# Hand-operated rotary indexer with three-jaw chuck

## Who needs it and why
Jobbing and repair shops drill hole circles and mill flats and slots in large round parts. Marking out each position is slow, and a miscounted division scraps the part. They want a work holder that stays on the machine table and turns the part by equal angles.

## What it must do
- Grip round work from 20 to 300 mm outside diameter, up to 45 kg, with no outboard support.
- Let a 120 mm bar pass right through.
- Give 2, 3, 4, 6, 8, 12 or 24 equal divisions with no counting of skipped positions. Each stop lies within 1 arc minute of its true angle.
- Allow any other angle, read to 1 degree.
- Run ground work true within 0.1 mm total, once set up.
- Hold its angle against 400 N m of cutting torque on work of 200 mm and over, with at most 250 N of hand force.
- Let one operator index alone, with both hands free to turn heavy work.

## Where it works
- On milling and drilling tables, with its axis level or upright.
- Upright, the jaws stand at most 400 mm above the table.
- Flood coolant and chips. Turned by hand only.

## What it must fit
- T-slots 28 mm wide (ISO 299), with M24 bolts. Slot spacing differs between machines.
- Jaws that customers already own: American standard tongue and groove (ASME B5.8), 12.7 and 19.05 mm wide, M16 screws 76.2 mm apart.

## Limits
- At most 300 kg complete with accessories, lifted from one hook.
- 150 units a year.
- Works cost at most 5,000 euros.

# The design

**What the work asks of the layout**

Three things load this indexer: the weight of the work, the cutting torque and the operator's own key. I rate the jaws for 500 N of work, a little over the 45 kg asked. With the axis level and the work centred at the jaws' tips, that weight hangs about 0.30 m in front of the bearing, which makes 150 N m. That is modest. The 400 N m of cutting torque and the arc minute are the harder demands.

It must work with its axis level and upright. One way is a plain head bolted to a separate angle plate. Two iron walls of 530 x 480 x 30 mm weigh about 110 kg, and leaving the foot off the head would save only a fraction of that, so the set would pass 300 kg. I give a single housing two machined faces instead: a foot, and a back flange with ears. Each face has two open bolt slots and two keyways, all on one line. Keys and bolts therefore share a single T-slot, and the spacing of the table's slots doesn't matter. The stepped keys move to whichever face is in use.

The 120 mm bar sets the chuck. I take a bore of 136 mm, and the hub that the scroll turns on comes out at 176 mm. With a chuck of 381 mm the spiral gets a band 66 mm wide. A 315 mm chuck with the same rim would leave 33 mm, under three turns at 12 mm pitch, and the jaws would lose most of their travel. At 381 mm, 300 mm work sits on the outer step with the jaws still inside the rim. The axis is 280 mm above the table, so jaws wound fully out, to a radius of 240 mm, pass 40 mm clear.

**One bearing, because of the height**

Behind the chuck I need a bearing, a brake and an index plate. A pair of taper roller bearings with a 160 mm bore takes about 102 mm of length. One crossed roller bearing, 160 x 295 x 35 mm, carries thrust, radial load and tilting by itself. With it, the jaws stand 360 mm above the table when the axis is upright; with the pair they would stand near 427 mm, over the limit. I buy the bearing preloaded and bolt both its rings, so the spindle has no play. Its static rating is 173 kN.

**Equal angles without counting**

All the divisions asked for go into 24, so one hardened plate with 24 notches serves them all. A separate precision plate for each division would mean several hardened and accurately notched plates in every unit. I cover the unwanted notches with 3 mm masks, laser cut from mild steel. Their openings are 1 mm wider on each side than the plate's, so only the plate sets the angle. This is the first choice made by the cost aim.

The plunger is a wedge of 20 degrees included angle. Each flank leans 10 degrees, more than the 6.8 degrees of friction at a coefficient of 0.12, so the wedge does not stick in its notch. Under torque the flank pushes the plunger outward with only tan(10 - 6.8) = 0.055 of the side force, and friction in the bush resists with at least 0.12 of it, so torque can't drive it out.

The plunger has 0.006 to 0.018 mm of play in its honed bronze bush. At the loose end, shift and lean together allow 0.014 mm at the notch, 141 mm from the axis: 20 seconds. The plate can sit 0.015 mm off centre on the spindle, which is another 22 seconds, and the spindle 0.009 mm off centre in the bearing, 13 more. That leaves only 5 seconds for the spacing of the notches, which are wire cut about the ground bore.

A pinion with 17 teeth of module 1.5 draws the plunger out: 45 degrees at a pitch radius of 12.75 mm gives 10 mm, and the tip then clears the mask by 2 mm. The spring rises from 117 to 176 N, which is 176 x 12.75 / 88 = 26 N at the knob, plus friction. A bought spring catch drops into the release shaft and holds the plunger out, so both hands are free. For odd angles the spindle flange carries 360 lines, 3.3 mm apart.

**Holding against the cutter**

A single pad pressed on the 250 mm brake drum would need 400 / (0.12 x 0.125) = 27 kN, and would push the spindle aside with all of it. I use two shoes, each on its own anchor pin, and draw their free ends together with an M16 screw. With 200 N on a knob 106 mm from the screw, thread and shoulder friction leave about 8.4 kN of pull. Leverage about the pins makes that 8.4 x 312 / 158 = 16.6 kN on the drum from each shoe. The torque is 2 x 0.12 x 16.6 kN x 0.125 m = 500 N m, and the side forces largely balance. The left-hand thread lets the lever tighten away from the table.

**Gripping**

The key turns a bevel pinion with 10 teeth against 70 on the scroll, and the spiral moves the jaws 12 mm a turn, or 1.7 mm for each turn of the key. The spiral's lead angle is at most about 1.2 degrees, so friction locks it. I limit the key to 200 N m. That already puts 200 / 0.01575 = 12.7 kN on the bevel teeth, and their contact stress, estimated at 1,940 MPa, is what sets the limit. Total grip should be near 50 kN, still to be tested.

The chuck sits on the spindle's boss with 0.2 mm of room on each side. With its three bolts eased, four radial screws shift it until the work runs true.

**Making 150 a year**

Housing, spindle, chuck body and chuck cover are sand castings. That suits this volume and lets the housing have cored rooms, but it asks for 1 degree of draft, fillets and machining stock. The housing and chuck cover are grey iron; the spindle and chuck body are ductile iron. Scroll, pinions, jaws and plunger are 16MnCr5, case hardened and ground where they run or locate. Brake shoes, front ring and rear cover are cut from steel plate, which needs no patterns. Bearing, seals, catch, dowels, screws, oilers and lifting ring are bought.

Light V-rings seal both ends of the spindle, and O-rings seal the lever shafts and the rear cover. A raised dam on the front ring keeps coolant off the front seal. The works run in grease, so either position is allowed.

Assembly starts with the bush and anchor pins, then the bearing from behind. Shoes, brake screw and front ring follow, then the spindle from the front and the master plate from behind. Next come plunger, release shaft, catch and spring. With the plunger seated I turn the scale to zero and tighten the plate. Mask, seal and cover close the back. The chuck is built aside, bolted on and centred.

**Check against the brief**

- Work of 20 to 300 mm: met; the jaws close to about 8 mm, and the outer step takes 300 mm inside the rim.
- 45 kg: to be tested. The jaws are rated for 500 N, but this rests on the estimated grip.
- 120 mm bar: met with the axis level, 136 mm through spindle and chuck; upright, the table stops it.
- Divisions without counting: met, with six masks and the bare plate.
- 1 arc minute: to be tested. Plunger and seats can add up to 55 seconds before notch errors, and twice that between two stops that err opposite ways. Closer seats for plate and spindle must be worked out before release. I check every unit at all 24 stops against 35 seconds, and expect to change a plate or plunger now and then.
- Other angles to 1 degree: met, by 360 lines 3.3 mm apart.
- 0.1 mm true running: to be tested. Centring can't remove the scroll's play on its hub; at the loosest fit, changing to another pinion can show about 0.09 mm, so the pinion used for centring must be marked and kept to.
- 400 N m: to be tested. I calculate 500 N m at 200 N, but this rests on a friction of 0.12 and on the estimated grip. The key's 200 N m takes 357 N at each end of its 560 mm bar, over the 250 N allowed. The grip must be tested at 250 N, which gives 140 N m.
- Both hands free: met, by the catch.
- Upright height: met, 360 mm of the 400 allowed.
- T-slots, bolts and customers' jaws: met, with 28 mm keys, 28 mm slots for M24, a 12.7 mm tongue, a 19.05 mm groove and M16 threads 76.2 mm apart.
- Mass: met by calculation, about 250 kg complete against 300. With the axis upright the eye points sideways, and a plain eye bolt must not be pulled that way. I fit a bought M16 swivel lifting ring instead, which turns towards the pull and is rated for 1,000 kg in every direction. Lifting with the axis upright, with the unit's swing as it leaves the table, is to be tested.
- Coolant and chips: to be tested.
- Cost: not costed, so the 5,000 euros isn't shown; castings, machining and bought parts must be priced before release. The masks, plate-cut shoes and single housing casting serve it.

Some weak spots stay open. The plunger only sets the angle, so the brake must be on before cutting, and the data plate has to say so. Masks change from behind, so a unit lying on its back has to be lifted first and stood on its foot. The jaws need some 62 turns of the key from wide open to shut. With the axis upright, the long key bar meets the table after about a quarter turn and has to be reset in its socket; a ratchet head for the key is still to be worked out.

design.py (build123d, millimetres) builds the pieces and their assembly, and ends with product, the parts list, where each made piece names the folder of its shop programs. Its other words: bodies: what moves as one, the first standing still; joins: how the copies of a body hold; joints: a tree, each at 0 in the pose drawn; after: joints that move first; holds_by: the pair that keeps a setting, or hand, or load; stops: copies that meet at the end of a range; couples: gears, screws, belts and cables; followers: pushed along until they touch; springs: their two ends; order: each copy with the way it comes from, and how far; show: about six seconds of the product at work; comes_out: pulls right out; beside: lies by the product; carries: the load of its use; yearly: how many are made in a year; spec: the ratings, loads, sizes and flows of such a product; tolerances: datums, sizes and fits that matter, by piece. Part 1 of 2:

FILE: design.py
"""Horizontal/vertical rotary indexer: 24 stops, shoe brake, three-jaw scroll chuck."""
from math import acos, atan2, cos, degrees, hypot, pi, radians, sin, sqrt, tan

from build123d import *


FIT, CLOSE_FIT, GLUE_GAP = 0.05, 0.015, 0.03  # clearance of a running fit, a ground sliding fit and a bonded seat
PRESS, DOWEL_GRIP = 0.04, 0.02  # interference of a press fit, and of a dowel in its undersize reamed hole
PITCH = {6: 1, 8: 1.25, 10: 1.5, 12: 1.75, 16: 2, 20: 2.5, 24: 3, 36: 2}
CORE = {6: 5, 8: 6.8, 10: 8.5, 12: 10.2, 16: 14, 20: 17.5, 36: 34}
RELIEF, RELIEF_W = {8: 6.2, 12: 9.4, 16: 13, 36: 33}, 3  # behind turned threads
M6_THREAD, M8_THREAD = (6, 15), (8, 16)  # size and depth of tapped holes
EYE_THREAD, JAW_THREAD, LEVER_THREAD = (16, 31), (16, 24), (12, 22)
CUP_THREAD = (10, 11, 1)  # M10 x 1 for a grease cup DIN 3411
M6_SINK, M8_SINK, M8_SINK_D, M10_SINK, M10_SINK_D = 7.5, 8.5, 14, 16, 17.5  # counterbores
M16_SINK, M16_SINK_D = 17, 25

# Housing: z runs along the spindle from the back face, y is up
CENTRE_HEIGHT, DRUM_D, DRUM_L, DRAFT, CORNER_R, CAST_R, EDGE_R = 280, 394, 125, 1, 12, 6, 4
BOSS_STOCK = 5  # cast on the ends of the bosses
BACK_T, EAR_X, EAR_Y, EAR_R = 30, 266, 72, 25
SLOT_W, EAR_SLOT_X, EAR_PAD_W, EAR_PAD_T = 28, 242, 54, 37
FOOT_X, FOOT_L, FOOT_T, FOOT_R, PLINTH_X, PLINTH_T = 216, 243, 32, 40, 160, 39
FOOT_SLOT_X, FOOT_SLOT_Z, FOOT_PAD_X, FOOT_PAD_W, FOOT_PAD_T = 189, 98, 149, 60, 35
FOOT_HOLE_X, FOOT_HOLE_Z, FOOT_HOLE_D = 190, 205, 14
TROUGH_L, TROUGH_W, TROUGH_Z, TROUGH_FLOOR = 230, 26, 211, 26
RIB_X, RIB_W, RIB_TOE, RIB_TOP = 121, 54, (185, 56), (112, 136)  # toe and top: (z, height)
SEAT_Y, EYE_Z, EYE_TURN, EYE_SEAT_D = 194, 98, 120, 38
LABEL_L, LABEL_W, LABEL_T, LABEL_Z = 54, 30, 1, 24
INDEX_ROOM_D, INDEX_ROOM_Z, WALL_BORE, BRAKE_ROOM_D, BRAKE_ROOM_Z = 300, 44, 244, 300, 93
LUG_ROOM = (100, 358, 12)  # width, length and corner of the room for the ends of the brake shoes
CUP_ANGLE, CUP_SEAT_D, GREASE_WAY_D = 45, 22, 6.8
TENON_L, TENON_W, TENON_H = 30, 28, 11  # stepped table keys for T-slot 28 (ISO 299), which takes the M24 bolts
KEYWAY_L, KEYWAY_W, KEYWAY_DEPTH, BACK_KEY_X, SOLE_KEY_X = 50, 18, 5, 200, 130
COVER_D, COVER_T, COVER_Z, COVER_CIRCLE, COVER_BORE, COVER_SINK_D = 344, 8, 9, 324, 152, 14

# Crossed roller bearing, preloaded by its maker: it carries the spindle without play
BEARING_D, BEARING_BORE, BEARING_W, BEARING_Z = 295, 160, 35, 76  # z of its front face
ROLLER_CIRCLE, ROLLER_D, INNER_CIRCLE, OUTER_CIRCLE, BEARING_HOLES, BEARING_SINK = 227.5, 14, 184, 270, 12, 10.8
ABUTMENT_D = 210  # spindle and master plate touch the inner ring only

# Seals
CORD, GLAND_W, GLAND_DEPTH, STATIC_DEPTH = 3, 4, 2.65, 2.3  # O-rings, squeezed 12% on the lever shafts and 23% under the cover
COVER_SEAL_D, SHAFT_SEAL_D, STEM_SEAL_D = 305, 24.5, 17
V_RING_W, V_RING_H, V_RING_BODY, V_RING_LIP = 8, 6.5, 4.5, 0.2  # light V-rings turn with the spindle

# Front ring and spindle: z = 0 under the rim of the flange
RING_D, RING_T, RING_BORE, RING_SPIGOT, RING_CIRCLE = 392, 12, 252, 7.2, 340
RING_GAP, SEAL_ROOM_D, DAM_D, DAM_H, DAM_GAP = 0.5, 270, 320, 2, 1  # a dam reaches into the flange and keeps coolant off the seal
CHUCK_D, BORE_D, FLANGE_T = 381, 136, 28
BOSS_D, BOSS_BORE, BOSS_H = 309.6, 280, 25  # leaves 0.2 a side for centring
BRAKE_D, BRAKE_L, TAIL_D, TAIL_L = 250, 43, 150, 136
FLANGE_Z = DRUM_L + RING_T
ABUTMENT_Z, FRONT_SEAL_Z, REAR_SEAL_Z = BEARING_Z - FLANGE_Z, DAM_H + DAM_GAP, COVER_Z + V_RING_W - FLANGE_Z
BAR_HOLE_D, BAR_HOLE_DEPTH, BAR_HOLE_Z = 10, 20, 16
TICK_D, TICK_DEPTH, TICK_L = 1.5, 0.15, 7  # round-bottomed lines
TICKS = [(a, TICK_L if a % 10 == 0 else 5.5 if a % 5 == 0 else 4) for a in range(360)]  # angle, length
MARK_ANGLE = 90  # with the scale's zero at this mark, jaw 1 is upright and a notch faces the plunger
READING = 22

# Index mechanism: x runs outward along the plunger
WORKS_ANGLE = -30  # plunger and brake screw point this way on the far side
NOTCHES, PLATE_D, PLATE_T, PLATE_HUB_T = 24, 290, 18, 21
DIVISIONS, SPARE_MASKS = 6, (2, 3, 4, 8, 12)  # the fitted mask and the rest of the set
WEDGE, WEDGE_L, WEDGE_R = 20, 17.5, 10  # torque cannot cam it out, and it does not stick
TIP_W, TIP_R, ROOT_R = 12, 137.5, 136
MASK_D, MASK_BORE, MASK_T, MASK_CIRCLE, MASK_START = 291, 208, 3, 228, 30
PLUNGER_D, PLUNGER_L, PLUNGER_Z, STROKE = 25, 97.5, 27.5, 10
BUSH_D, BUSH_L, BUSH_X, BUSH_COLLAR_D, BUSH_COLLAR_T = 30, 50, 150, 33, 4
SPRING_D, SPRING_WIRE, SPRING_COILS, SPRING_FREE = 11.5, 1.8, 20, 76  # 117 N seated, 176 N drawn out
POCKET_D, PLUNGER_POCKET, CAP_POCKET = 12, 30, 16  # spring seats
VENT_D = 6  # lets air and oil out from behind the plunger
SPRING_L = PLUNGER_POCKET + CAP_POCKET
CAP_M, CAP_L, CAP_D, CAP_H, CAP_FLATS = 36, 20, 42, 16, 36
INDEX_BOSS, BOSS_OILER = (265, -48, 28, 95), (207, 6)  # end face, two sides, front; place of the rack's oiler
RACK_M, RACK_TEETH, RACK_LINE, RACK_PLAY, RACK_GAPS = 1.5, 17, 11, 0.1, range(-4, 3)
SHAFT_X, SHAFT_Y = 218, -RACK_LINE - RACK_M * RACK_TEETH / 2
SHAFT_D, SHAFT_NECK_D, SHAFT_PILOT_D = 30, 20, 14  # the pinion has a bearing on each side
SHAFT_Z = (-21, -10, 10, 24, 101)  # from the plunger's axis: pilot, teeth, neck, journal, end
SHAFT_GROOVE_Z, CATCH_Z, SHAFT_SEAL_Z, SHAFT_LEVER_Z, THROW = 32, 46, 60, 87, 45
CATCH_THREAD, CATCH_PIN_D, CATCH_HOLE_D, CATCH_TRAVEL, CATCH_STEP_Z = (12, 20, 1.5), 6, 6.5, 6, 55
CATCH_X, CATCH_ANGLE = SHAFT_X + SHAFT_D / 2 + CATCH_THREAD[1] + 0.5, THROW - 90
DOG_D, DOG_L, DOG_SCREW_L, GROOVE_W, GROOVE_DEPTH = 7, 5, 30, 7.2, 4.5
DOG_TOP = DOG_SCREW_L - GROOVE_DEPTH + 0.5  # of a retaining screw, over the journal that it holds
LEVER_D, LEVER_L, LEVER_SEAT, LEVER_STUD, KNOB_STUD = 16, 66, 12, 18, 12
KNOB_D = 25

# Brake: two shoes, each on its own anchor pin; the screw's pull loads both pins, so they have no backlash
SHOE_D, SHOE_T, SHOE_GAP, SHOE_RELIEF = 290, 24.5, 6, 20  # the last 20 degrees before the pin stay off the drum
LUG_X, LUG_Y, LUG_HOLE_D, LUG_SEAT_X, LUG_SEAT_R = 45, 175, 17, 44, 5
ANCHOR_X, ANCHOR_Y, ANCHOR_D, ANCHOR_L, ANCHOR_PLAY = 24, 158, 16, 45, 0.04
SHOE_HOLE_D, SHOE_HOLES = 5, ((30, 133), (14, -140))  # hold a shoe while it is bored
BRAKE_Y, BRAKE_Z = 154, BRAKE_ROOM_Z + SHOE_T / 2
BRAKE_BOSS, BRAKE_SEAT_D = (135, 120, 184), 34  # end face, two sides
BRAKE_M, STUD_L, STUD_THREAD = 16, 80, 40  # left-handed: the lever tightens away from the table and falls onto its stop
STEM_D, STEM_L, STEM_BORE, STEM_SEAL_Z, STEM_HEX = 22, 98, 22.5, 80, 17
ARM_W, ARM_L, ARM_T, SOCKET_PLAY = 30, 30, 20, 0.1  # its twelve-point socket resets the lever in steps of 30 degrees
STOP_D, STOP_L, STOP_DEPTH, STOP_X = 8, 30, 18, 20
ARM_WASHER_D, ARM_WASHER_T = 24, 2
BRAKE_LEVER_ANGLE, BRAKE_THROW = -38, 60  # from the stop until the shoes grip; the knob stays a finger off the chuck for 58 more
BRAKE_PLAY = PITCH[BRAKE_M] * BRAKE_THROW / 360
SHOE_SWING, SHOE_ROOM = degrees(BRAKE_PLAY / (BRAKE_Y + ANCHOR_Y)), 0.2  # on its pin: in the throw, and as it wears
PARTER_D, PARTER_WIRE, PARTER_COILS, PARTER_FREE, PARTER_Y, PARTER_POCKET = 7.5, 1.2, 10, 34, 135, (8, 10)  # parts the shoes
PARTER_L = SHOE_GAP + 2 * PARTER_POCKET[1] + 0.3

# Chuck: z = 0 on its face, jaw 1 along x
CHUCK_L, PINION_CHAMFER, CENTRING_CHAMFER = 120, 2.5, 1.5
JAW_ANGLES = (0, 120, 240)
WAY_W, WAY_DEPTH, WAY_NECK, WAY_RIB, WAY_RELIEF = 40, 39, 28, (-24, -8), 0.3
CAVITY_D, CAVITY_Z, HUB_D, HUB_BACK = 310, -33.5, 176, -94
BOLT_CIRCLE, BOLT_ANGLE = 350, -30
CENTRING_ANGLE, CENTRING_Z, CENTRING_L = -15, -104, 35
OILERS, OILER_D, OILER_L, FEED_D = ((90, 60), (141, -80)), 8, 9, 4  # radius, angle
LID_T, LID_STEP_D, LID_RIM_D, LID_RIM_T = 12, 276, 260, 8
LID_COLLAR_D, LID_CIRCLE, LID_NOTCH, LID_NOTCH_Z = 194, 156, 22, 13
SCROLL_D, SCROLL_PITCH, SPIRAL_R, SPIRAL_ARCS, SPIRAL_H = 309, 12, 94, 28, 6
SCROLL_HUB_T, SCROLL_WEB_T, SCROLL_PLAY, ROOT_FILLET = 17.5, 13, 0.03, 1.25
LID_COLLAR_H = CAVITY_Z - SCROLL_HUB_T - 2 * FIT - HUB_BACK
BEVEL_M, PINION_TEETH, SCROLL_TEETH, BEVEL_SHIFT, BEVEL_PLAY, BEVEL_IN = 3.5, 10, 70, 0.35, 0.25, 98
BEVEL_OUT = BEVEL_M * SCROLL_TEETH / 2
BEVEL_TAPER = BEVEL_IN / BEVEL_OUT
PINION_ANGLE, PINION_Z, PINION_D, PINION_END = 60, -70, 45, 189
PILOT_D, PILOT_R, PINION_NECK_D, PINION_HEAD_R, PINION_GROOVE_R = 18, 74, 28, 158, 173
APEX_Z = PINION_Z - CAVITY_Z
SQUARE, SQUARE_DEPTH, SQUARE_MOUTH, CHIP_ROOM = 17, 20, 26, 4

# Jaws: origin in the middle of the joint; American standard tongue and groove (ASME B5.8), with metric screws
JAW_R, JAW_Z, JAW_OPEN = 127, 10, 48  # fully open, two teeth of each jaw stay in the spiral
MASTER_L, MASTER_H, TOOTH_H, TOOTH_W = 124, 43, 5.5, 5.8
TOOTH_OUTER_R, TOOTH_INNER_R = 88, 160  # clear the tightest and the widest turn of the spiral
TONGUE_W, TONGUE_H, CROSS_W, CROSS_H, JAW_SCREWS, JOINT_PLAY = 12.7, 3, 19.05, 5, (-38.1, 38.1), 0.02
TOP_L, TOP_W, TOP_H, NOSE_W, JAW_SEAT = 130, 44, 65, 12, 13
STEPS = ((-21, 30), (35, 47))  # place of the gripping face, height of the tread before it
SERRATION_W, SERRATION_DEPTH, SERRATIONS, STEP_SERRATION = 2, 1.5, (10, 20, 30, 40, 50), 9
NOSE_R, HEEL_R = JAW_R - TOP_L / 2 + 0.35, JAW_R + TOP_L / 2 - 0.15
JAW_SHUT = JAW_R - TOP_L / 2 - NOSE_W / 2 / tan(radians(60))

# Chuck key, and what lies beside the indexer
KEY_L, KEY_HEAD_D, KEY_HEAD_L, KEY_STEM_D, KEY_TIP_D, KEY_TIP_L = 250, 36, 100, 30, 22, 24
KEY_BAR_D, KEY_BAR_L, KEY_BAR_Z, KEY_SQUARE = 20, 560, -20, SQUARE - 0.2
KEY_PLACE, BOLT_PLACES, SHACKLE_PLACE = (-105, -368, 6), ((14, -248, 0), (0, -298, 0)), (420, 137, 15)  # x, y, turn
MASKS_PLACE = (-165, 150)
BOLT_FLATS, BOLT_L = 41, 110  # the large head cannot turn in the T-slot
WASHER_D, WASHER_T, WASHER_Z, COLLAR_D, NUT_H, NUT_Z = 60, 8, -22, 45, 36, -69
SHACKLE_WIRE, SHACKLE_EYE_D, SHACKLE_GAP, SHACKLE_PIN_D, SHACKLE_NECK = 16, 36, 27, 19, 27
SHACKLE_TILT = 7.4

LOW = (Align.CENTER, Align.CENTER, Align.MIN)
HIGH = (Align.CENTER, Align.CENTER, Align.MAX)
WORKS, OVER = Rot(0, 0, WORKS_ANGLE), Rot(180, 0, 0)


def polar(r, angle):
    return Vector(r * cos(radians(angle)), r * sin(radians(angle)))


def ring_of(circle, count, start=0, z=0):
    """Places on a bolt circle."""
    return [Rot(0, 0, start + 360 / count * k) * Pos(circle / 2, 0, z) for k in range(count)]


def radial(r, angle, z, aside=0):
    """A place whose own z points away from the axis."""
    return Rot(0, 0, angle) * Pos(r, aside, z) * Plane.YZ.location


def from_behind(places):
    return [place * OVER for place in places]


def turned(*section):
    """A solid of revolution from its half section, (r, z)."""
    with BuildPart() as part:
        with BuildSketch(Plane.XZ):
            Polygon(*section, align=None)
        revolve(axis=Axis.Z)
    return part.part


def stepped(start, *steps):
    """The half section of a shaft from its steps, (diameter, z of its end)."""
    section = [(0, start)]
    for d, end in steps:
        section += [(d / 2, section[-1][1]), (d / 2, end)]
    return section + [(0, section[-1][1])]


def bore(d, depth):
    Cylinder(d / 2, depth, align=HIGH, mode=Mode.SUBTRACT)


def spot_face(d, height=10):
    Cylinder(d / 2, height, align=LOW, mode=Mode.SUBTRACT)


def tapped(d, depth, fine=None):
    bore(d, depth)
    bore(d - fine if fine else CORE[d], depth + 3 * PITCH[d])


def chamfered_bore(d, depth, lead=1):
    bore(d, depth)
    Cone(d / 2, d / 2 + lead, lead, align=HIGH, mode=Mode.SUBTRACT)


def tube(d, inside, length):
    with BuildPart() as part:
        Cylinder(d / 2, length, align=LOW)
        Hole(inside / 2)
    return part.part


def gland(d, in_bore, z):
    """The steps of a shaft up to the end of an O-ring's groove."""
    return (d, z - GLAND_W / 2), (in_bore - 2 * GLAND_DEPTH, z + GLAND_W / 2)


def end_edges(part, end):
    """The outer rim of a piece's lowest (0) or highest (-1) face."""
    return part.faces().sort_by(Axis.Z)[end].outer_wire().edges()


def gear_section(module, teeth, backlash, shift=0):
    """20 degree involute teeth, one of them on +x."""
    pitch, angle = module * teeth / 2, radians(20)
    base, root, tip = pitch * cos(angle), pitch + module * (shift - 1.25), pitch + module * (shift + 1)
    half = (module * (pi / 2 + 2 * shift * tan(angle)) - backlash) / (2 * pitch) + tan(angle) - angle
    radii = [base + (tip - base) * (k / 4) ** 2 for k in range(5)]
    flank = [(r, degrees(half - tan(acos(base / r)) + acos(base / r))) for r in radii]
    with BuildSketch() as tooth:
        with BuildLine():
            left, right = (Spline(*[polar(r, side * a) for r, a in flank]) for side in (1, -1))
            Line(left @ 1, right @ 1)
            Polyline(left @ 0, (0, 0), right @ 0)
        make_face()
    with BuildSketch() as section:
        Circle(root)
        with PolarLocations(0, teeth):
            add(tooth.sketch)
        fillet(section.vertices().sort_by(SortBy.DISTANCE)[:2 * teeth], 0.3 * module)
    return section.sketch


def rack_gap(module):
    """One gap of a 20 degree rack: (along, depth under the datum line)."""
    side = [(module * (pi / 4 - k * tan(radians(20))), module * k) for k in (-1.25, 1.25)]
    return side + [(-along, depth) for along, depth in side[::-1]]


def notch(ease=0):
    """The outline of the plunger's wedge, from the root of a notch outward."""
    side = [(r, TIP_W / 2 + ease + (r - TIP_R) * tan(radians(WEDGE / 2))) for r in (ROOT_R, PLATE_D / 2 + 2)]
    return [(r, -w) for r, w in side] + side[::-1]


def spiral(first=0, last=SPIRAL_ARCS):
    """The middle of the scroll's thread as tangent arcs of 60 degrees: (centre, radius, start angle)."""
    step = SCROLL_PITCH / 6
    return [(polar(step, 60 * k + 120), SPIRAL_R + step * (k + 0.5), 60 * k) for k in range(first, last)]


def jaw_teeth(number):
    """The middles of a master jaw's teeth; each jaw is a third of a pitch on from the last."""
    first = SPIRAL_R - JAW_R + SCROLL_PITCH * (1 / 2 + (number - 1) / 3)
    return [x for k in range(-3, 9) if abs(x := first + k * SCROLL_PITCH) < MASTER_L / 2 - 8]


def jaw_plan(length, width, both_ends):
    """A jaw from the front: its nose is 120 degrees, so that three close on a thin rod."""
    x, back = length / 2, (width - NOSE_W) / 2 * tan(radians(30))
    outer = [(x - back, -width / 2), (x, -NOSE_W / 2)] if both_ends else [(x, -width / 2)]
    side = [(-x, -NOSE_W / 2), (back - x, -width / 2), *outer]
    return side + [(u, -v) for u, v in side[::-1]]


# Places on the housing
RING_SCREWS = [place for k, place in enumerate(ring_of(RING_CIRCLE, 8, WORKS_ANGLE, DRUM_L)) if k % 4 != 2]  # none over the shoes' ends
BEARING_SCREWS = from_behind(ring_of(OUTER_CIRCLE, BEARING_HOLES, 180 / BEARING_HOLES, BEARING_Z))
COVER_SCREWS = from_behind(ring_of(COVER_CIRCLE, 6, z=COVER_Z))
BACK_KEYS = from_behind(ring_of(2 * BACK_KEY_X, 2, z=KEYWAY_DEPTH))
SOLE_KEYS = [Pos(x, KEYWAY_DEPTH - CENTRE_HEIGHT, FOOT_SLOT_Z) * Rot(90, 0, 0) for x in (SOLE_KEY_X, -SOLE_KEY_X)]
EYE_SEAT, CUP_SEAT = radial(SEAT_Y, 90, EYE_Z), radial(SEAT_Y, CUP_ANGLE, BEARING_Z - BEARING_W / 2)
CAP_SEAT = radial(INDEX_BOSS[0], WORKS_ANGLE, PLUNGER_Z)
CATCH_SEAT = radial(CATCH_X, WORKS_ANGLE, PLUNGER_Z + CATCH_Z, SHAFT_Y)
DOG_SEAT = radial(INDEX_BOSS[2], WORKS_ANGLE + 90, PLUNGER_Z + SHAFT_GROOVE_Z, -SHAFT_X)
SHAFT_SEAT, RACK_OILER = WORKS * Pos(SHAFT_X, SHAFT_Y, INDEX_BOSS[3]), WORKS * Pos(*BOSS_OILER, INDEX_BOSS[3])
PILOT_DEPTH, SHAFT_DEPTH = (INDEX_BOSS[3] - PLUNGER_Z - z + 1 for z in SHAFT_Z[:2])
BRAKE_SEAT = radial(BRAKE_BOSS[0], WORKS_ANGLE, BRAKE_Z, BRAKE_Y)
STOP_SEAT = BRAKE_SEAT * Rot(0, 0, BRAKE_LEVER_ANGLE) * Pos(STOP_X, -(ARM_W + STOP_D) / 2, BOSS_STOCK)
ANCHORS = [WORKS * Pos(x, -ANCHOR_Y, BRAKE_ROOM_Z) for x in (ANCHOR_X, -ANCHOR_X)]
JACKING_HOLES = ring_of(COVER_CIRCLE, 2, 90)  # two of the rear cover's own screws lift it out by these

# Places on the spindle and the chuck
SPINDLE_SCREWS = ring_of(INNER_CIRCLE, BEARING_HOLES, z=FLANGE_T)
BAR_HOLES = [radial(CHUCK_D / 2, CENTRING_ANGLE + 60 * k, BAR_HOLE_Z) for k in range(6)]
CENTRING = [radial(CHUCK_D / 2, CENTRING_ANGLE + 90 * k, CENTRING_Z) for k in range(4)]
PINIONS = [radial(0, a + PINION_ANGLE, PINION_Z) for a in JAW_ANGLES]
PINION_DOGS = from_behind(ring_of(2 * PINION_GROOVE_R, 3, PINION_ANGLE, -CHUCK_L))
LID_SCREWS = from_behind(ring_of(LID_CIRCLE, 3, z=HUB_BACK))
FACE_OILERS = [Pos(polar(r, a)) for r, a in OILERS]


def housing_casting(stock=0):
    """The housing's outside as cast, with stock on its back, front, sole and ears; its draft runs along z."""
    sole, lean, drum = -CENTRE_HEIGHT, tan(radians(DRAFT)), DRUM_D / 2
    touch = degrees(atan2(EAR_Y, EAR_X) + acos(drum / hypot(EAR_X, EAR_Y)))
    waist = -EAR_Y - (EAR_X - FOOT_X) / tan(radians(touch))
    with BuildSketch() as section:  # drum, foot, ribs and bosses
        Circle(drum + 0.3)
        with Locations((0, sole)):
            Rectangle(2 * EAR_X, 2 * FOOT_T)
            Rectangle(2 * RIB_X, PLINTH_T, align=(Align.CENTER, Align.MIN))
        with Locations((RIB_X, sole), (-RIB_X, sole)):
            Rectangle(RIB_W, drum, align=(Align.CENTER, Align.MIN))
        for end, side, other_side in (INDEX_BOSS[:3], BRAKE_BOSS):
            with Locations(WORKS * Pos(0, side - 0.5)):
                Rectangle(end + BOSS_STOCK + 0.5, other_side - side + 1, align=Align.MIN)
        fillet([corner for corner in section.vertices() if abs(corner.Y) > 1], CORNER_R)
    with BuildSketch(Plane.XY.offset(-stock)) as outline:  # back flange with its ears
        half = [(FOOT_X, sole - 20), (FOOT_X, waist), (EAR_X, -EAR_Y), (EAR_X, EAR_Y), tuple(polar(drum, touch))[:2]]
        with BuildLine():
            rim = Polyline(*[(-x, y) for x, y in half[::-1]], *half)
            ThreePointArc(rim @ 1, (0, drum), rim @ 0)
        make_face()
        fillet(outline.vertices().filter_by_position(Axis.Y, waist - 1, EAR_Y + 1), EAR_R)
        with Locations(WORKS * Pos(0, INDEX_BOSS[1])):
            RectangleRounded(INDEX_BOSS[0] + BOSS_STOCK, INDEX_BOSS[2] - INDEX_BOSS[1], CORNER_R, align=Align.MIN)
    with BuildPart() as air:  # in front of the ribs, the index boss and the drum
        with BuildSketch(Plane.ZY):
            side = [(FOOT_L + 1, PLINTH_T - (FOOT_L + 1) * lean), (RIB_TOE[0], PLINTH_T - RIB_TOE[0] * lean),
                    RIB_TOE, RIB_TOP, (RIB_TOP[0], CENTRE_HEIGHT), (FOOT_L + 1, CENTRE_HEIGHT)]
            Polygon(*[(z, sole + height) for z, height in side], align=None)
        extrude(amount=2 * EAR_X, both=True)
        with Locations((RIB_X + RIB_W / 2, -drum, INDEX_BOSS[3])):
            Box(drum, drum, FOOT_L, align=Align.MIN)
        Cone(drum + 0.6, drum + 0.6 - FOOT_L * lean, FOOT_L, align=LOW, mode=Mode.SUBTRACT)
        with Locations((0, 0, DRUM_L + stock)):
            Cylinder(drum + 2, FOOT_L, align=LOW)
            Box(2 * EAR_X, EAR_X, FOOT_L, align=(Align.CENTER, Align.MIN, Align.MIN))
    with BuildPart() as casting:
        extrude(section.sketch, amount=FOOT_L, taper=DRAFT)
        with Locations((0, 0, BACK_T)):
            Cylinder(2 * EAR_X, BACK_T + stock, align=HIGH)
        fillet(casting.edges().filter_by_position(Axis.Z, BACK_T - 1, BACK_T + 1).sort_by(SortBy.LENGTH)[:-1], CAST_R)
        add(air.part, mode=Mode.SUBTRACT)
        extrude(outline.sketch, amount=FOOT_L + 10, taper=DRAFT, mode=Mode.INTERSECT)
        split(bisect_by=Plane((0, sole - 1.25 * stock, FOOT_L / 2), z_dir=(0, 1, -lean if stock else 0)))
        toe = casting.edges().group_by(Axis.Z)[-1].sort_by(Axis.X)
        fillet([toe[0], toe[-1]], FOOT_R)
        fillet([casting.edges().sort_by_distance((x, 0, BACK_T))[0] for x in (-EAR_X, EAR_X)], EDGE_R)
        with BuildSketch(Plane((0, sole + FOOT_T - FOOT_L * lean, FOOT_L), x_dir=(1, 0, 0), z_dir=(0, 1, lean))):  # the plinth's front corners
            Rectangle(2 * FOOT_X, 2 * FOOT_R)
            RectangleRounded(2 * PLINTH_X, FOOT_L, FOOT_R, align=(Align.CENTER, Align.MIN), mode=Mode.SUBTRACT)
        extrude(amount=PLINTH_T - FOOT_T + 1, mode=Mode.SUBTRACT)
        with BuildSketch(Plane.XY.offset(BACK_T - CAST_R)) as pads:
            with Locations((EAR_X - 1, 0)):
                Rectangle(EAR_X - EAR_SLOT_X + EAR_PAD_W / 2, EAR_PAD_W, align=(Align.MAX, Align.CENTER))
            fillet(pads.vertices().group_by(Axis.X)[0], EAR_PAD_W / 2 - 1)
            mirror(about=Plane.YZ)
        extrude(amount=EAR_PAD_T - BACK_T + CAST_R + stock, dir=(0, 0, 1), taper=2 * DRAFT)
        with BuildSketch(Plane.XY.offset(FOOT_SLOT_Z - FOOT_PAD_W / 2)):
            with Locations((RIB_X, sole + FOOT_PAD_T + 3)):
                Rectangle(FOOT_X - 1.5 - RIB_X, FOOT_T / 2, align=(Align.MIN, Align.MAX))
            mirror(about=Plane.YZ)
        extrude(amount=FOOT_PAD_W, dir=(0, 0, 1), taper=DRAFT)
    return casting.part


def make_housing():
    with BuildPart() as part:
        add(housing_casting())
        # seat of the bearing, with the index room behind it and the brake room before it
        add(turned(*stepped(0, (COVER_D, COVER_Z), (INDEX_ROOM_D, INDEX_ROOM_Z), (BEARING_D, BEARING_Z),
                            (WALL_BORE, BRAKE_ROOM_Z), (BRAKE_ROOM_D, DRUM_L))), mode=Mode.SUBTRACT)
        with Locations(BEARING_SCREWS):
            bore(10, BRAKE_ROOM_Z - BEARING_Z)
        with BuildSketch(Plane.XY.offset(BRAKE_ROOM_Z)):
            RectangleRounded(*LUG_ROOM, rotation=WORKS_ANGLE)
        extrude(amount=DRUM_L - BRAKE_ROOM_Z, mode=Mode.SUBTRACT)
        # bolt slots and keyways of both mounting faces
        sole = Plane((0, -CENTRE_HEIGHT, FOOT_SLOT_Z), x_dir=(1, 0, 0), z_dir=(0, 1, 0))
        for face, slot_x, key_x in ((Plane.XY, EAR_SLOT_X, BACK_KEY_X), (sole, FOOT_SLOT_X, SOLE_KEY_X)):
            with BuildSketch(face):
                with PolarLocations(slot_x + SLOT_W, 2):
                    SlotCenterToCenter(2 * SLOT_W, SLOT_W)
            extrude(amount=EAR_PAD_T, mode=Mode.SUBTRACT)
            with BuildSketch(face):
                with PolarLocations(key_x, 2):
                    SlotOverall(KEYWAY_L, KEYWAY_W)
            extrude(amount=KEYWAY_DEPTH, mode=Mode.SUBTRACT)
        with Locations([sole.location * Pos(x, FOOT_SLOT_Z - FOOT_HOLE_Z) for x in (FOOT_HOLE_X, -FOOT_HOLE_X)]):
            spot_face(FOOT_HOLE_D, FOOT_T)
        with BuildSketch(sole.offset(TROUGH_FLOOR)):
            with Locations((0, FOOT_SLOT_Z - TROUGH_Z)):
                SlotOverall(TROUGH_L, TROUGH_W)
        extrude(amount=PLINTH_T - TROUGH_FLOOR, mode=Mode.SUBTRACT)
        with GridLocations(2 * FOOT_PAD_X + 2 * FOOT_PAD_W, 0, 2, 1), Locations(sole.offset(FOOT_PAD_T)):
            Box(2 * FOOT_PAD_W, FOOT_PAD_W + 2, 20, align=LOW, mode=Mode.SUBTRACT)
        # seats on the drum
        with Locations((0, SEAT_Y, LABEL_Z)):
            Box(2 * LABEL_L, 10, LABEL_W + 2, align=(Align.CENTER, Align.MIN, Align.CENTER), mode=Mode.SUBTRACT)
        with Locations(EYE_SEAT):
            spot_face(EYE_SEAT_D)
            tapped(*EYE_THREAD)
        with Locations(CUP_SEAT):
            spot_face(CUP_SEAT_D)
            tapped(*CUP_THREAD)
            bore(GREASE_WAY_D, SEAT_Y - BEARING_D / 2 + 2)
        # plunger, release shaft and catch
        with Locations(CAP_SEAT):
            spot_face(CAP_D + 2)
            tapped(CAP_M, CAP_L + 4)
            bore(CORE[CAP_M], INDEX_BOSS[0] - BUSH_X - BUSH_L + BUSH_COLLAR_T)
            bore(BUSH_D, INDEX_BOSS[0] - PLATE_D / 2)
        with Locations(SHAFT_SEAT):
            chamfered_bore(SHAFT_D, SHAFT_DEPTH)
            bore(SHAFT_PILOT_D, PILOT_DEPTH)
        with Locations(DOG_SEAT):
            bore(10, INDEX_BOSS[2] - SHAFT_Y)
        with Locations(WORKS * Pos(CATCH_X, 0, CATCH_STEP_Z)):
            Box(CAP_L, -2 * INDEX_BOSS[1] + 2, INDEX_BOSS[3], align=(Align.MIN, Align.CENTER, Align.MIN), mode=Mode.SUBTRACT)
        with Locations(CATCH_SEAT):
            bore(CATCH_THREAD[0], CATCH_X - SHAFT_X)
        with Locations(RACK_OILER):
            bore(OILER_D, OILER_L + 2)
            bore(FEED_D, INDEX_BOSS[3] - PLUNGER_Z)
        # brake
        with Locations(BRAKE_SEAT):
            spot_face(BRAKE_SEAT_D)
            chamfered_bore(STEM_BORE, BRAKE_BOSS[0])
        with Locations(STOP_SEAT):
            bore(STOP_D - DOWEL_GRIP, STOP_DEPTH + 2)
        with Locations(ANCHORS):
            bore(ANCHOR_D - DOWEL_GRIP, ANCHOR_L / 2 + 2)
        with Locations(RING_SCREWS):
            tapped(*M8_THREAD)
        with Locations(COVER_SCREWS + BACK_KEYS + SOLE_KEYS):
            tapped(*M6_THREAD)
    return part.part


def ring_section():
    """The front ring: the seal's face, the dam, the rim, and a spigot that keeps the brake shoes down."""
    rim, spigot, lip = RING_D / 2, (BRAKE_ROOM_D - FIT) / 2, FRONT_SEAL_Z - V_RING_W
    return [(RING_BORE / 2, lip), (SEAL_ROOM_D / 2, lip), (SEAL_ROOM_D / 2, DAM_H), (DAM_D / 2, DAM_H), (DAM_D / 2, -RING_GAP),
            (rim - 1, -RING_GAP), (rim, -1 - RING_GAP), (rim, -RING_T), (spigot, -RING_T), (spigot, -RING_T - RING_SPIGOT),
            (RING_BORE / 2, -RING_T - RING_SPIGOT)]


def tick(d, angle):
    """The axis of a line that is engraved on a rim of that diameter."""
    return polar((d + TICK_D) / 2 - TICK_DEPTH, angle)


def make_front_ring():
    with BuildPart() as part:
        add(turned(*ring_section()))
        with Locations([Pos(0, 0, -DRUM_L) * place for place in RING_SCREWS]):
            bore(9, RING_T)
            bore(M8_SINK_D, M8_SINK)
        # the mark that the scale is read against runs over the rim and in to the flange
        with Locations(Pos(tick(RING_D, MARK_ANGLE)), radial(RING_D / 2, MARK_ANGLE, TICK_D / 2 - TICK_DEPTH - RING_GAP)):
            bore(TICK_D, TICK_L)
    return part.part


def spindle_section():
    bore_r, rim, boss, drum = BORE_D / 2, CHUCK_D / 2, BOSS_D / 2, BRAKE_D / 2
    tail, seat, recess = TAIL_D / 2, (BEARING_BORE - CLOSE_FIT) / 2, DAM_D / 2 + DAM_GAP
    return [(bore_r, -TAIL_L), (tail - 1, -TAIL_L), (tail, 1 - TAIL_L), (tail, REAR_SEAL_Z), (seat - 1, REAR_SEAL_Z), (seat, REAR_SEAL_Z + 1),
            (seat, ABUTMENT_Z), (ABUTMENT_D / 2, ABUTMENT_Z), (ABUTMENT_D / 2, -BRAKE_L), (drum - 1, -BRAKE_L), (drum, 1 - BRAKE_L),
            (drum, FRONT_SEAL_Z), (recess, FRONT_SEAL_Z), (recess, 0), (rim, 0), (rim, FLANGE_T - 0.5), (rim - 0.5, FLANGE_T), (boss, FLANGE_T),
            (boss, FLANGE_T + BOSS_H - 1), (boss - 1, FLANGE_T + BOSS_H), (BOSS_BORE / 2, FLANGE_T + BOSS_H),
            (BOSS_BORE / 2, FLANGE_T), (bore_r, FLANGE_T)]


def make_spindle():
    with BuildPart() as part:
        add(turned(*spindle_section()))
        with Locations(ring_of(BOLT_CIRCLE, 3, BOLT_ANGLE, FLANGE_T)):
            bore(16, FLANGE_T)
        with Locations(BAR_HOLES):
            bore(BAR_HOLE_D, BAR_HOLE_DEPTH)
        with Locations(SPINDLE_SCREWS):
            bore(11, FLANGE_T - ABUTMENT_Z)
            bore(M10_SINK_D, M10_SINK)
        with Locations([tick(CHUCK_D, angle) + Vector(0, 0, length) for angle, length in TICKS]):
            bore(TICK_D, TICK_L + 1)
    return part.part


def make_master_plate():
    """Centred by its bore alone, and turned to the scale's zero before its screws are tightened."""
    with BuildPart() as part:
        with BuildSketch():
            Circle(PLATE_D / 2)
            with PolarLocations(0, NOTCHES):
                Polygon(*notch(), align=None, mode=Mode.SUBTRACT)
        extrude(amount=PLATE_T)
        Cylinder(ABUTMENT_D / 2, PLATE_HUB_T, align=LOW)
        Hole(BEARING_BORE / 2)
        with PolarLocations(INNER_CIRCLE / 2, BEARING_HOLES):
            Hole(11 / 2)
        with PolarLocations(MASK_CIRCLE / 2, 3, MASK_START):
            Hole(6 / 2)
    return part.part


def make_mask(divisions):
    with BuildPart() as part:
        with BuildSketch():
            Circle(MASK_D / 2)
            Circle(MASK_BORE / 2, mode=Mode.SUBTRACT)
            with PolarLocations(0, divisions):
                Polygon(*notch(ease=1), align=None, mode=Mode.SUBTRACT)
            with PolarLocations(MASK_CIRCLE / 2, 3, MASK_START):
                Circle(6.6 / 2, mode=Mode.SUBTRACT)
        extrude(amount=MASK_T)
    return part.part


def cover_groove():
    r = (COVER_SEAL_D + CORD) / 2
    return [(r + side * GLAND_W / 2, depth - COVER_T) for side, depth in ((-1, -1), (-1, STATIC_DEPTH), (1, STATIC_DEPTH), (1, -1))]


def make_rear_cover():
    with BuildPart() as part:
        Cylinder(COVER_D / 2 - 0.5, COVER_T, align=HIGH)
        bore(COVER_BORE, COVER_T)
        add(turned(*cover_groove()), mode=Mode.SUBTRACT)
        with PolarLocations(COVER_CIRCLE / 2, 6):
            CounterSinkHole(6.6 / 2, COVER_SINK_D / 2, counter_sink_angle=90)
        with Locations(JACKING_HOLES):
            bore(6, COVER_T)
    return part.part


def make_plunger():
    """The tip is at z = 0, the rack on +x."""
    with BuildPart() as part:
        Cylinder((PLUNGER_D - CLOSE_FIT) / 2, PLUNGER_L, align=LOW)
        chamfer(end_edges(part, -1), 1)
        with BuildSketch(Plane.XZ):
            heel = (TIP_W / 2 + WEDGE_L * tan(radians(WEDGE / 2)), WEDGE_L)
            flank = Polygon((TIP_W / 2, 0), (PLUNGER_D, 0), (PLUNGER_D, WEDGE_L), heel, align=None)
            fillet(flank.vertices().sort_by_distance(heel)[0], WEDGE_R)
            mirror(about=Plane.YZ)
            with Locations([(RACK_LINE, SHAFT_X - TIP_R + k * pi * RACK_M) for k in RACK_GAPS]):
                Polygon(*rack_gap(RACK_M), align=None, rotation=90)
        extrude(amount=PLUNGER_D, both=True, mode=Mode.SUBTRACT)
        with Locations((0, 0, PLUNGER_L)):
            bore(POCKET_D, PLUNGER_POCKET)
            bore(VENT_D, PLUNGER_L)
    return part.part


def make_plunger_bush():
    """Bonded in up to its collar, so that the honed bore keeps its size."""
    with BuildPart() as part:
        add(turned(*stepped(0, (BUSH_D - GLUE_GAP, BUSH_L - BUSH_COLLAR_T), (BUSH_COLLAR_D, BUSH_L))))
        chamfer(end_edges(part, 0), 1)
        Hole(PLUNGER_D / 2)
    return part.part


def make_plunger_spring():
    return tube(SPRING_D, SPRING_D - 2 * SPRING_WIRE, SPRING_L)


def cap_blank():
    with BuildPart() as part:
        add(turned(*stepped(-CAP_L, (CAP_M, -2 * PITCH[CAP_M]), (RELIEF[CAP_M], 0), (CAP_D, CAP_H))))
        chamfer(end_edges(part, 0) + end_edges(part, -1), 1.5)
    return part.part


def make_spring_cap():
    with BuildPart() as part:
        add(cap_blank())
        with GridLocations(0, CAP_FLATS + 10, 1, 2):
            Box(CAP_D, 10, CAP_H, align=LOW, mode=Mode.SUBTRACT)
        with Locations((0, 0, -CAP_L)):
            spot_face(POCKET_D, CAP_POCKET)
    return part.part


def shaft_blank():
    start, pilot, teeth, neck, end = SHAFT_Z
    with BuildPart() as part:
        add(turned(*stepped(start, (SHAFT_PILOT_D - FIT, pilot), (RACK_M * (RACK_TEETH + 2), teeth), (SHAFT_NECK_D, neck),
                            (SHAFT_D - FIT, SHAFT_GROOVE_Z - GROOVE_W / 2), (SHAFT_D - 2 * GROOVE_DEPTH, SHAFT_GROOVE_Z + GROOVE_W / 2),
                            *gland(SHAFT_D - FIT, SHAFT_D, SHAFT_SEAL_Z), (SHAFT_D - FIT, end))))
        chamfer(end_edges(part, -1), 2)
        chamfer(end_edges(part, 0), 1)
    return part.part


def make_release_shaft():
    with BuildPart() as part:
        add(shaft_blank())
        with BuildSketch(Plane.XY.offset(SHAFT_Z[1])):
            Circle(SHAFT_D / 2)
            add(gear_section(RACK_M, RACK_TEETH, RACK_PLAY), mode=Mode.SUBTRACT)
        extrude(amount=SHAFT_Z[2] - SHAFT_Z[1], mode=Mode.SUBTRACT)
        with Locations(radial(SHAFT_D / 2, CATCH_ANGLE, CATCH_Z)):  # the catch drops in here at the end of the throw
            bore(CATCH_HOLE_D, CATCH_TRAVEL + 1)
        with Locations(radial(LEVER_SEAT, CATCH_ANGLE, SHAFT_LEVER_Z)):
            spot_face(LEVER_D + 1)
            bore(*LEVER_THREAD)
            bore(CORE[12], SHAFT_D)
    return part.part


def make_lever():
    with BuildPart() as part:
        add(turned(*stepped(-LEVER_STUD, (12, -RELIEF_W), (RELIEF[12], 0), (LEVER_D, LEVER_L),
                            (RELIEF[8], LEVER_L + RELIEF_W), (8, LEVER_L + KNOB_STUD))))
        chamfer(end_edges(part, 0) + end_edges(part, -1), 1)
    return part.part


def shoe_outline(side, stock=0):
    """The near (1) or far (-1) shoe, with stock in its bore."""
    r = BRAKE_D / 2 - stock
    with BuildSketch() as outline:
        Circle(SHOE_D / 2)
        Rectangle(2 * LUG_X, 2 * LUG_Y)
        fillet([corner for corner in outline.vertices() if 1 < abs(corner.Y) < SHOE_D / 2], CAST_R)
        Circle(r, mode=Mode.SUBTRACT)
        Polygon(polar(r, -90 - SHOE_RELIEF), (0, -r / cos(radians(SHOE_RELIEF))), polar(r, SHOE_RELIEF - 90), align=None, mode=Mode.SUBTRACT)
        split(bisect_by=Plane((side * SHOE_GAP / 2, 0, 0), z_dir=(side, 0, 0)))
    return outline.sketch


def make_brake_shoe(side):
    """The screw's shoulder bears on the near shoe (1); its thread draws the far one (-1)."""
    with BuildPart() as part:
        with BuildSketch():
            add(shoe_outline(side))
            with Locations((side * ANCHOR_X, -ANCHOR_Y)):
                Circle((ANCHOR_D + ANCHOR_PLAY) / 2, mode=Mode.SUBTRACT)
            with Locations([(side * x, y) for x, y in SHOE_HOLES]):
                Circle(SHOE_HOLE_D / 2, mode=Mode.SUBTRACT)
            with Locations((LUG_SEAT_X + LUG_SEAT_R, LUG_Y)):
                SlotCenterToCenter(2 * (LUG_Y - BRAKE_Y) + STEM_D + 1, 2 * LUG_SEAT_R, rotation=90, mode=Mode.SUBTRACT)
        extrude(amount=SHOE_T)
        with Locations(radial(0, 0, SHOE_T / 2, BRAKE_Y)):
            spot_face(LUG_HOLE_D, LUG_X)
            bore(BRAKE_M, LUG_X)
        with Locations(radial(0, 0, SHOE_T / 2, PARTER_Y)):
            Cylinder(PARTER_POCKET[0] / 2, SHOE_GAP + 2 * PARTER_POCKET[1], mode=Mode.SUBTRACT)
    return part.part


def make_brake_spring():
    return tube(PARTER_D, PARTER_D - 2 * PARTER_WIRE, PARTER_L)


def make_brake_screw():
    """z = 0 is its shoulder."""
    thread_end, end = STUD_THREAD - STUD_L, STEM_L + ARM_T - 0.5
    with BuildPart() as part:
        add(turned(*stepped(-STUD_L, (BRAKE_M, thread_end), (RELIEF[BRAKE_M], thread_end + 2 * RELIEF_W), (BRAKE_M, 0),
                            *gland(STEM_D, STEM_BORE, STEM_SEAL_Z), (STEM_D, STEM_L))))
        chamfer(end_edges(part, 0), 1.5)
        add(hex_socket(STEM_HEX - SOCKET_PLAY, end, end - STEM_L))
        with Locations((0, 0, end)):
            tapped(*M8_THREAD)
    return part.part


def arm_outline():
    with BuildSketch() as outline:
        Circle(ARM_W / 2)
        Rectangle(ARM_L, ARM_W, align=(Align.MIN, Align.CENTER))
    return outline.sketch


def make_brake_arm():
    with BuildPart() as part:
        with BuildSketch():
            add(arm_outline())
            for turn in (0, 30):
                RegularPolygon(STEM_HEX / 2, 6, major_radius=False, rotation=turn, mode=Mode.SUBTRACT)
        extrude(amount=ARM_T)
        with Locations(radial(ARM_L, 0, ARM_T / 2)):
            bore(LEVER_THREAD[0], ARM_L)
    return part.part


def make_table_key():
    with BuildPart() as part:
        Box(TENON_L, TENON_W - JOINT_PLAY, TENON_H / 2, align=HIGH)
        Box(TENON_L, KEYWAY_W - JOINT_PLAY, TENON_H, align=HIGH)
        bore(6.6, TENON_H)
        bore(11, M6_SINK)
    return part.part


def make_data_plate():
    with BuildPart() as part:
        with BuildSketch():
            RectangleRounded(LABEL_L, LABEL_W, 2)
        extrude(amount=LABEL_T)
    return part.part


def body_section():
    bore_r, hub, rim = BORE_D / 2, (HUB_D - SCROLL_PLAY) / 2, CHUCK_D / 2
    return [(bore_r, HUB_BACK), (hub - 1, HUB_BACK), (hub, HUB_BACK + 1), (hub, CAVITY_Z), (CAVITY_D / 2, CAVITY_Z), (CAVITY_D / 2, -CHUCK_L),
            (rim - 0.5, -CHUCK_L), (rim, 0.5 - CHUCK_L), (rim, -2), (rim - 2, 0), (bore_r + 1, 0), (bore_r, -1)]


def way_section(top, play=0, relief=0):
    """A jaw way with its two guide ribs, (across, z); with play, the jaw that runs in it."""
    w, neck, floor = (WAY_W - play) / 2, WAY_NECK / 2 - relief, relief - WAY_DEPTH
    under, over = WAY_RIB[0] - play / 2, WAY_RIB[1] + play / 2
    side = [(w, floor), (w, under), (neck, under), (neck, over), (w, over), (w, top)]
    return side + [(-y, z) for y, z in side[::-1]]


def make_chuck_body():
    with BuildPart() as part:
        add(turned(*body_section()))
        with BuildSketch(*[radial(WAY_W, a, 0) for a in JAW_ANGLES]):
            Polygon(*way_section(1), align=None)
        extrude(amount=CHUCK_D / 2, mode=Mode.SUBTRACT)
        with Locations([place * Pos(0, 0, CHUCK_D / 2) for place in PINIONS]):
            chamfered_bore(PINION_D, CHUCK_D / 2 - BEVEL_OUT, PINION_CHAMFER)
            bore(PILOT_D, CHUCK_D / 2 - PILOT_R + 1)
        with Locations(ring_of(BOLT_CIRCLE, 3, BOLT_ANGLE)):
            bore(17.5, CHUCK_L)
            bore(M16_SINK_D, M16_SINK)
        with Locations(CENTRING):
            chamfered_bore(20, CENTRING_L + 5, CENTRING_CHAMFER)
        with Locations(PINION_DOGS):
            bore(10, CHUCK_L + PINION_Z)
        with Locations(LID_SCREWS):
            tapped(*M8_THREAD)
        with Locations(FACE_OILERS):
            bore(OILER_D, OILER_L + 2)
            bore(FEED_D, -CAVITY_Z)
    return part.part


def lid_section():
    """The chuck's back cover: its collar carries the scroll, its rim shuts the cavity."""
    hub, rim = HUB_D / 2 + FIT, CAVITY_D / 2 - 0.2
    return [(BORE_D / 2, -LID_T), (LID_STEP_D / 2, -LID_T), (LID_STEP_D / 2, 0), (rim, 0), (rim, LID_RIM_T), (LID_RIM_D / 2, LID_RIM_T),
            (LID_RIM_D / 2, 0), (LID_COLLAR_D / 2, 0), (LID_COLLAR_D / 2, LID_COLLAR_H), (hub, LID_COLLAR_H), (hub, 0), (BORE_D / 2, 0)]


def make_chuck_cover():
    with BuildPart() as part:
        add(turned(*lid_section()))
        with Locations(ring_of(HUB_D, 3, PINION_ANGLE, LID_NOTCH_Z)):  # reliefs for the pinions
            Box(2 * LID_NOTCH, LID_NOTCH, LID_COLLAR_H, align=LOW, mode=Mode.SUBTRACT)
        with Locations(from_behind(ring_of(LID_CIRCLE, 3, z=-LID_T))):
            bore(9, LID_T)
            bore(M8_SINK_D, M8_SINK)
    return part.part


def scroll_section():
    """z = 0 is the crest of the spiral; the tips of the bevel teeth lie on a cone behind."""
    hub, rim, tip = HUB_D / 2, SCROLL_D / 2, BEVEL_M * (PINION_TEETH / 2 + BEVEL_SHIFT - 1)
    return [(hub, -SCROLL_HUB_T), (BEVEL_IN, -SCROLL_HUB_T), (BEVEL_IN, APEX_Z + tip * BEVEL_TAPER), (BEVEL_OUT, APEX_Z + tip),
            (BEVEL_OUT, -SCROLL_WEB_T), (rim, -SCROLL_WEB_T), (rim, 0), (hub, 0)]


def make_scroll():
    with BuildPart() as gap:
        for r in (BEVEL_IN - 1, BEVEL_OUT + 1):
            module = 2 * r / SCROLL_TEETH
            with BuildSketch(radial(r, 0, APEX_Z + module * (PINION_TEETH / 2 + BEVEL_SHIFT))) as section:
                Polygon(*rack_gap(module), align=None)
                fillet(section.vertices().group_by(Axis.Y)[-1], ROOT_FILLET)
        loft(ruled=True)
    with BuildPart() as part:
        add(turned(*scroll_section()))
        split(bisect_by=Plane.XY.offset(-SPIRAL_H), keep=Keep.BOTTOM)
        with BuildSketch():
            with BuildLine(mode=Mode.PRIVATE) as middle:
                for centre, radius, start in spiral():
                    CenterArc(centre, radius, start, 60)
            SlotArc(middle.wire(), SCROLL_PITCH / 2)
        extrude(amount=SPIRAL_H, dir=(0, 0, -1))
        with PolarLocations(0, SCROLL_TEETH):
            add(gap.part, mode=Mode.SUBTRACT)
    return part.part


def pinion_blank():
    """z runs outward from the apex of the pitch cones."""
    tip, pilot, head = BEVEL_M * (PINION_TEETH / 2 + BEVEL_SHIFT + 1), PILOT_D - FIT, PINION_D - FIT
    with BuildPart() as part:
        add(turned(*stepped(PILOT_R, (pilot, BEVEL_OUT), (PINION_NECK_D, PINION_HEAD_R), (head, PINION_GROOVE_R - GROOVE_W / 2),
                            (PINION_D - 2 * GROOVE_DEPTH, PINION_GROOVE_R + GROOVE_W / 2), (head, PINION_END))))
        chamfer(end_edges(part, 0) + end_edges(part, -1), 1)
        with Locations((0, 0, BEVEL_IN)):
            Cone(tip * BEVEL_TAPER, tip, BEVEL_OUT - BEVEL_IN, align=LOW)
    return part.part


def make_pinion():
    with BuildPart() as teeth:
        for z in (BEVEL_IN, BEVEL_OUT):
            with BuildSketch(Plane.XY.offset(z)):
                add(gear_section(2 * z / SCROLL_TEETH, PINION_TEETH, BEVEL_PLAY * z / BEVEL_OUT, BEVEL_SHIFT))
        loft(ruled=True)
    with BuildPart() as part:
        add(pinion_blank())
        with Locations((0, 0, BEVEL_OUT)):
            bore(PINION_D, BEVEL_OUT - BEVEL_IN)
        add(teeth.part)
        with Locations((0, 0, PINION_END)):
            Box(SQUARE, SQUARE, SQUARE_DEPTH, align=HIGH, mode=Mode.SUBTRACT)
            bore(SQUARE_MOUTH, 1)
            bore(SQUARE + 0.5, SQUARE_DEPTH + CHIP_ROOM)
    return part.part


def make_master_jaw(number):
    with BuildSketch() as tooth:
        aside = SCROLL_PITCH / (2 * pi)  # the spiral's centre of curvature lies beside the axis
        with Locations((TOOTH_W / 2 - TOOTH_OUTER_R, aside)):
            Circle(TOOTH_OUTER_R)
        with Locations((-TOOTH_W / 2 - TOOTH_INNER_R, aside)):
            Circle(TOOTH_INNER_R, mode=Mode.SUBTRACT)
        Rectangle(SCROLL_PITCH, WAY_W - FIT, mode=Mode.INTERSECT)
    with BuildPart() as part:
        with BuildSketch(radial(0, 0, -JAW_Z)):
            Polygon(*way_section(JAW_Z, FIT, WAY_RELIEF), align=None)
            with Locations((0, JAW_Z)):
                Rectangle(TONGUE_W - JOINT_PLAY, 2 * TONGUE_H)
        extrude(amount=MASTER_L, both=True)
        with BuildSketch(Plane.XY.offset(-MASTER_H)) as plan:
            Polygon(*jaw_plan(MASTER_L, WAY_W, False), align=None)
        extrude(amount=MASTER_H + TONGUE_H, mode=Mode.INTERSECT)
        with BuildSketch(Plane.XY.offset(-MASTER_H)):
            with Locations([(x, 0) for x in jaw_teeth(number)]):
                add(tooth.sketch)
            add(plan.sketch_local, mode=Mode.INTERSECT)
        extrude(amount=-TOOTH_H)
        Box(CROSS_W, WAY_W, 2 * (CROSS_H + 1), mode=Mode.SUBTRACT)
        with Locations([(x, 0, TONGUE_H) for x in JAW_SCREWS]):
            tapped(*JAW_THREAD)
    return part.part

def make_top_jaw():
    with BuildPart() as part:
        with BuildSketch():
            Polygon(*jaw_plan(TOP_L, TOP_W, True), align=None)
        extrude(amount=TOP_H)
        Box(CROSS_W - JOINT_PLAY, TOP_W, CROSS_H, align=HIGH)
        with Locations((0, 0, TONGUE_H + 1)):
            Box(TOP_L, TONGUE_W, TOP_H, align=HIGH, mode=Mode.SUBTRACT)
        with Locations((-JAW_R, 0)):  # both ends are ground about the chuck's axis
            Cylinder(HEEL_R, 2 * TOP_H, mode=Mode.INTERSECT)
            spot_face(2 * NOSE_R, TOP_H)
        for x, tread in STEPS:  # hollow gripping faces, serrated, and relieved at the root
            with Locations((-JAW_R, 0, tread)):
                spot_face(2 * (JAW_R + x), TOP_H)
                spot_face(2 * (JAW_R + x + SERRATION_DEPTH), RELIEF_W)
            with Locations((-JAW_R, 0, tread + STEP_SERRATION)):
                spot_face(2 * (JAW_R + x + SERRATION_DEPTH), SERRATION_W)
        with Locations([(TOP_L / 2, 0, z) for z in SERRATIONS], [(-TOP_L / 2, 0, z) for z in SERRATIONS[:2]]):
            Box(2 * SERRATION_DEPTH, TOP_W, SERRATION_W, align=LOW, mode=Mode.SUBTRACT)
        with Locations([(x, 0, JAW_SEAT) for x in JAW_SCREWS]):
            spot_face(M16_SINK_D, TOP_H)
            bore(17, JAW_SEAT)
    return part.part


def key_section():
    """z = 0 is the head's end."""
    head, stem, tip = KEY_HEAD_D / 2, KEY_STEM_D / 2, KEY_TIP_D / 2
    return [(0, -KEY_L), (tip - 1, -KEY_L), (tip, 1 - KEY_L), (tip, KEY_TIP_L + 4 - KEY_L), (stem, 2 * KEY_TIP_L - KEY_L),
            (stem, stem - head - KEY_HEAD_L), (head, -KEY_HEAD_L), (head, -2), (head - 2, 0), (0, 0)]


def make_key_shank():
    with BuildPart() as part:
        add(turned(*key_section()))
        with BuildSketch(Plane.XY.offset(-KEY_L)):
            Circle(KEY_STEM_D / 2)
            Rectangle(KEY_SQUARE, KEY_SQUARE, mode=Mode.SUBTRACT)
        extrude(amount=KEY_TIP_L, mode=Mode.SUBTRACT)
        with Locations(radial(0, 0, KEY_BAR_Z)):
            Hole(KEY_BAR_D / 2)
    return part.part


def make_key_bar():
    """Its middle is a press fit in the shank; its arms pass the hole."""
    with BuildPart() as part:
        Cylinder(KEY_BAR_D / 2 - 0.1, KEY_BAR_L)
        chamfer(part.edges().filter_by(GeomType.CIRCLE), 1.5)
        Cylinder((KEY_BAR_D + PRESS) / 2, KEY_HEAD_D)
    return part.part


# Bought parts

def hex_socket(flats, top, depth):
    with BuildPart() as socket:
        with BuildSketch(Plane.XY.offset(top)):
            RegularPolygon(flats / 2, 6, major_radius=False)
        extrude(amount=-depth)
    return socket.part
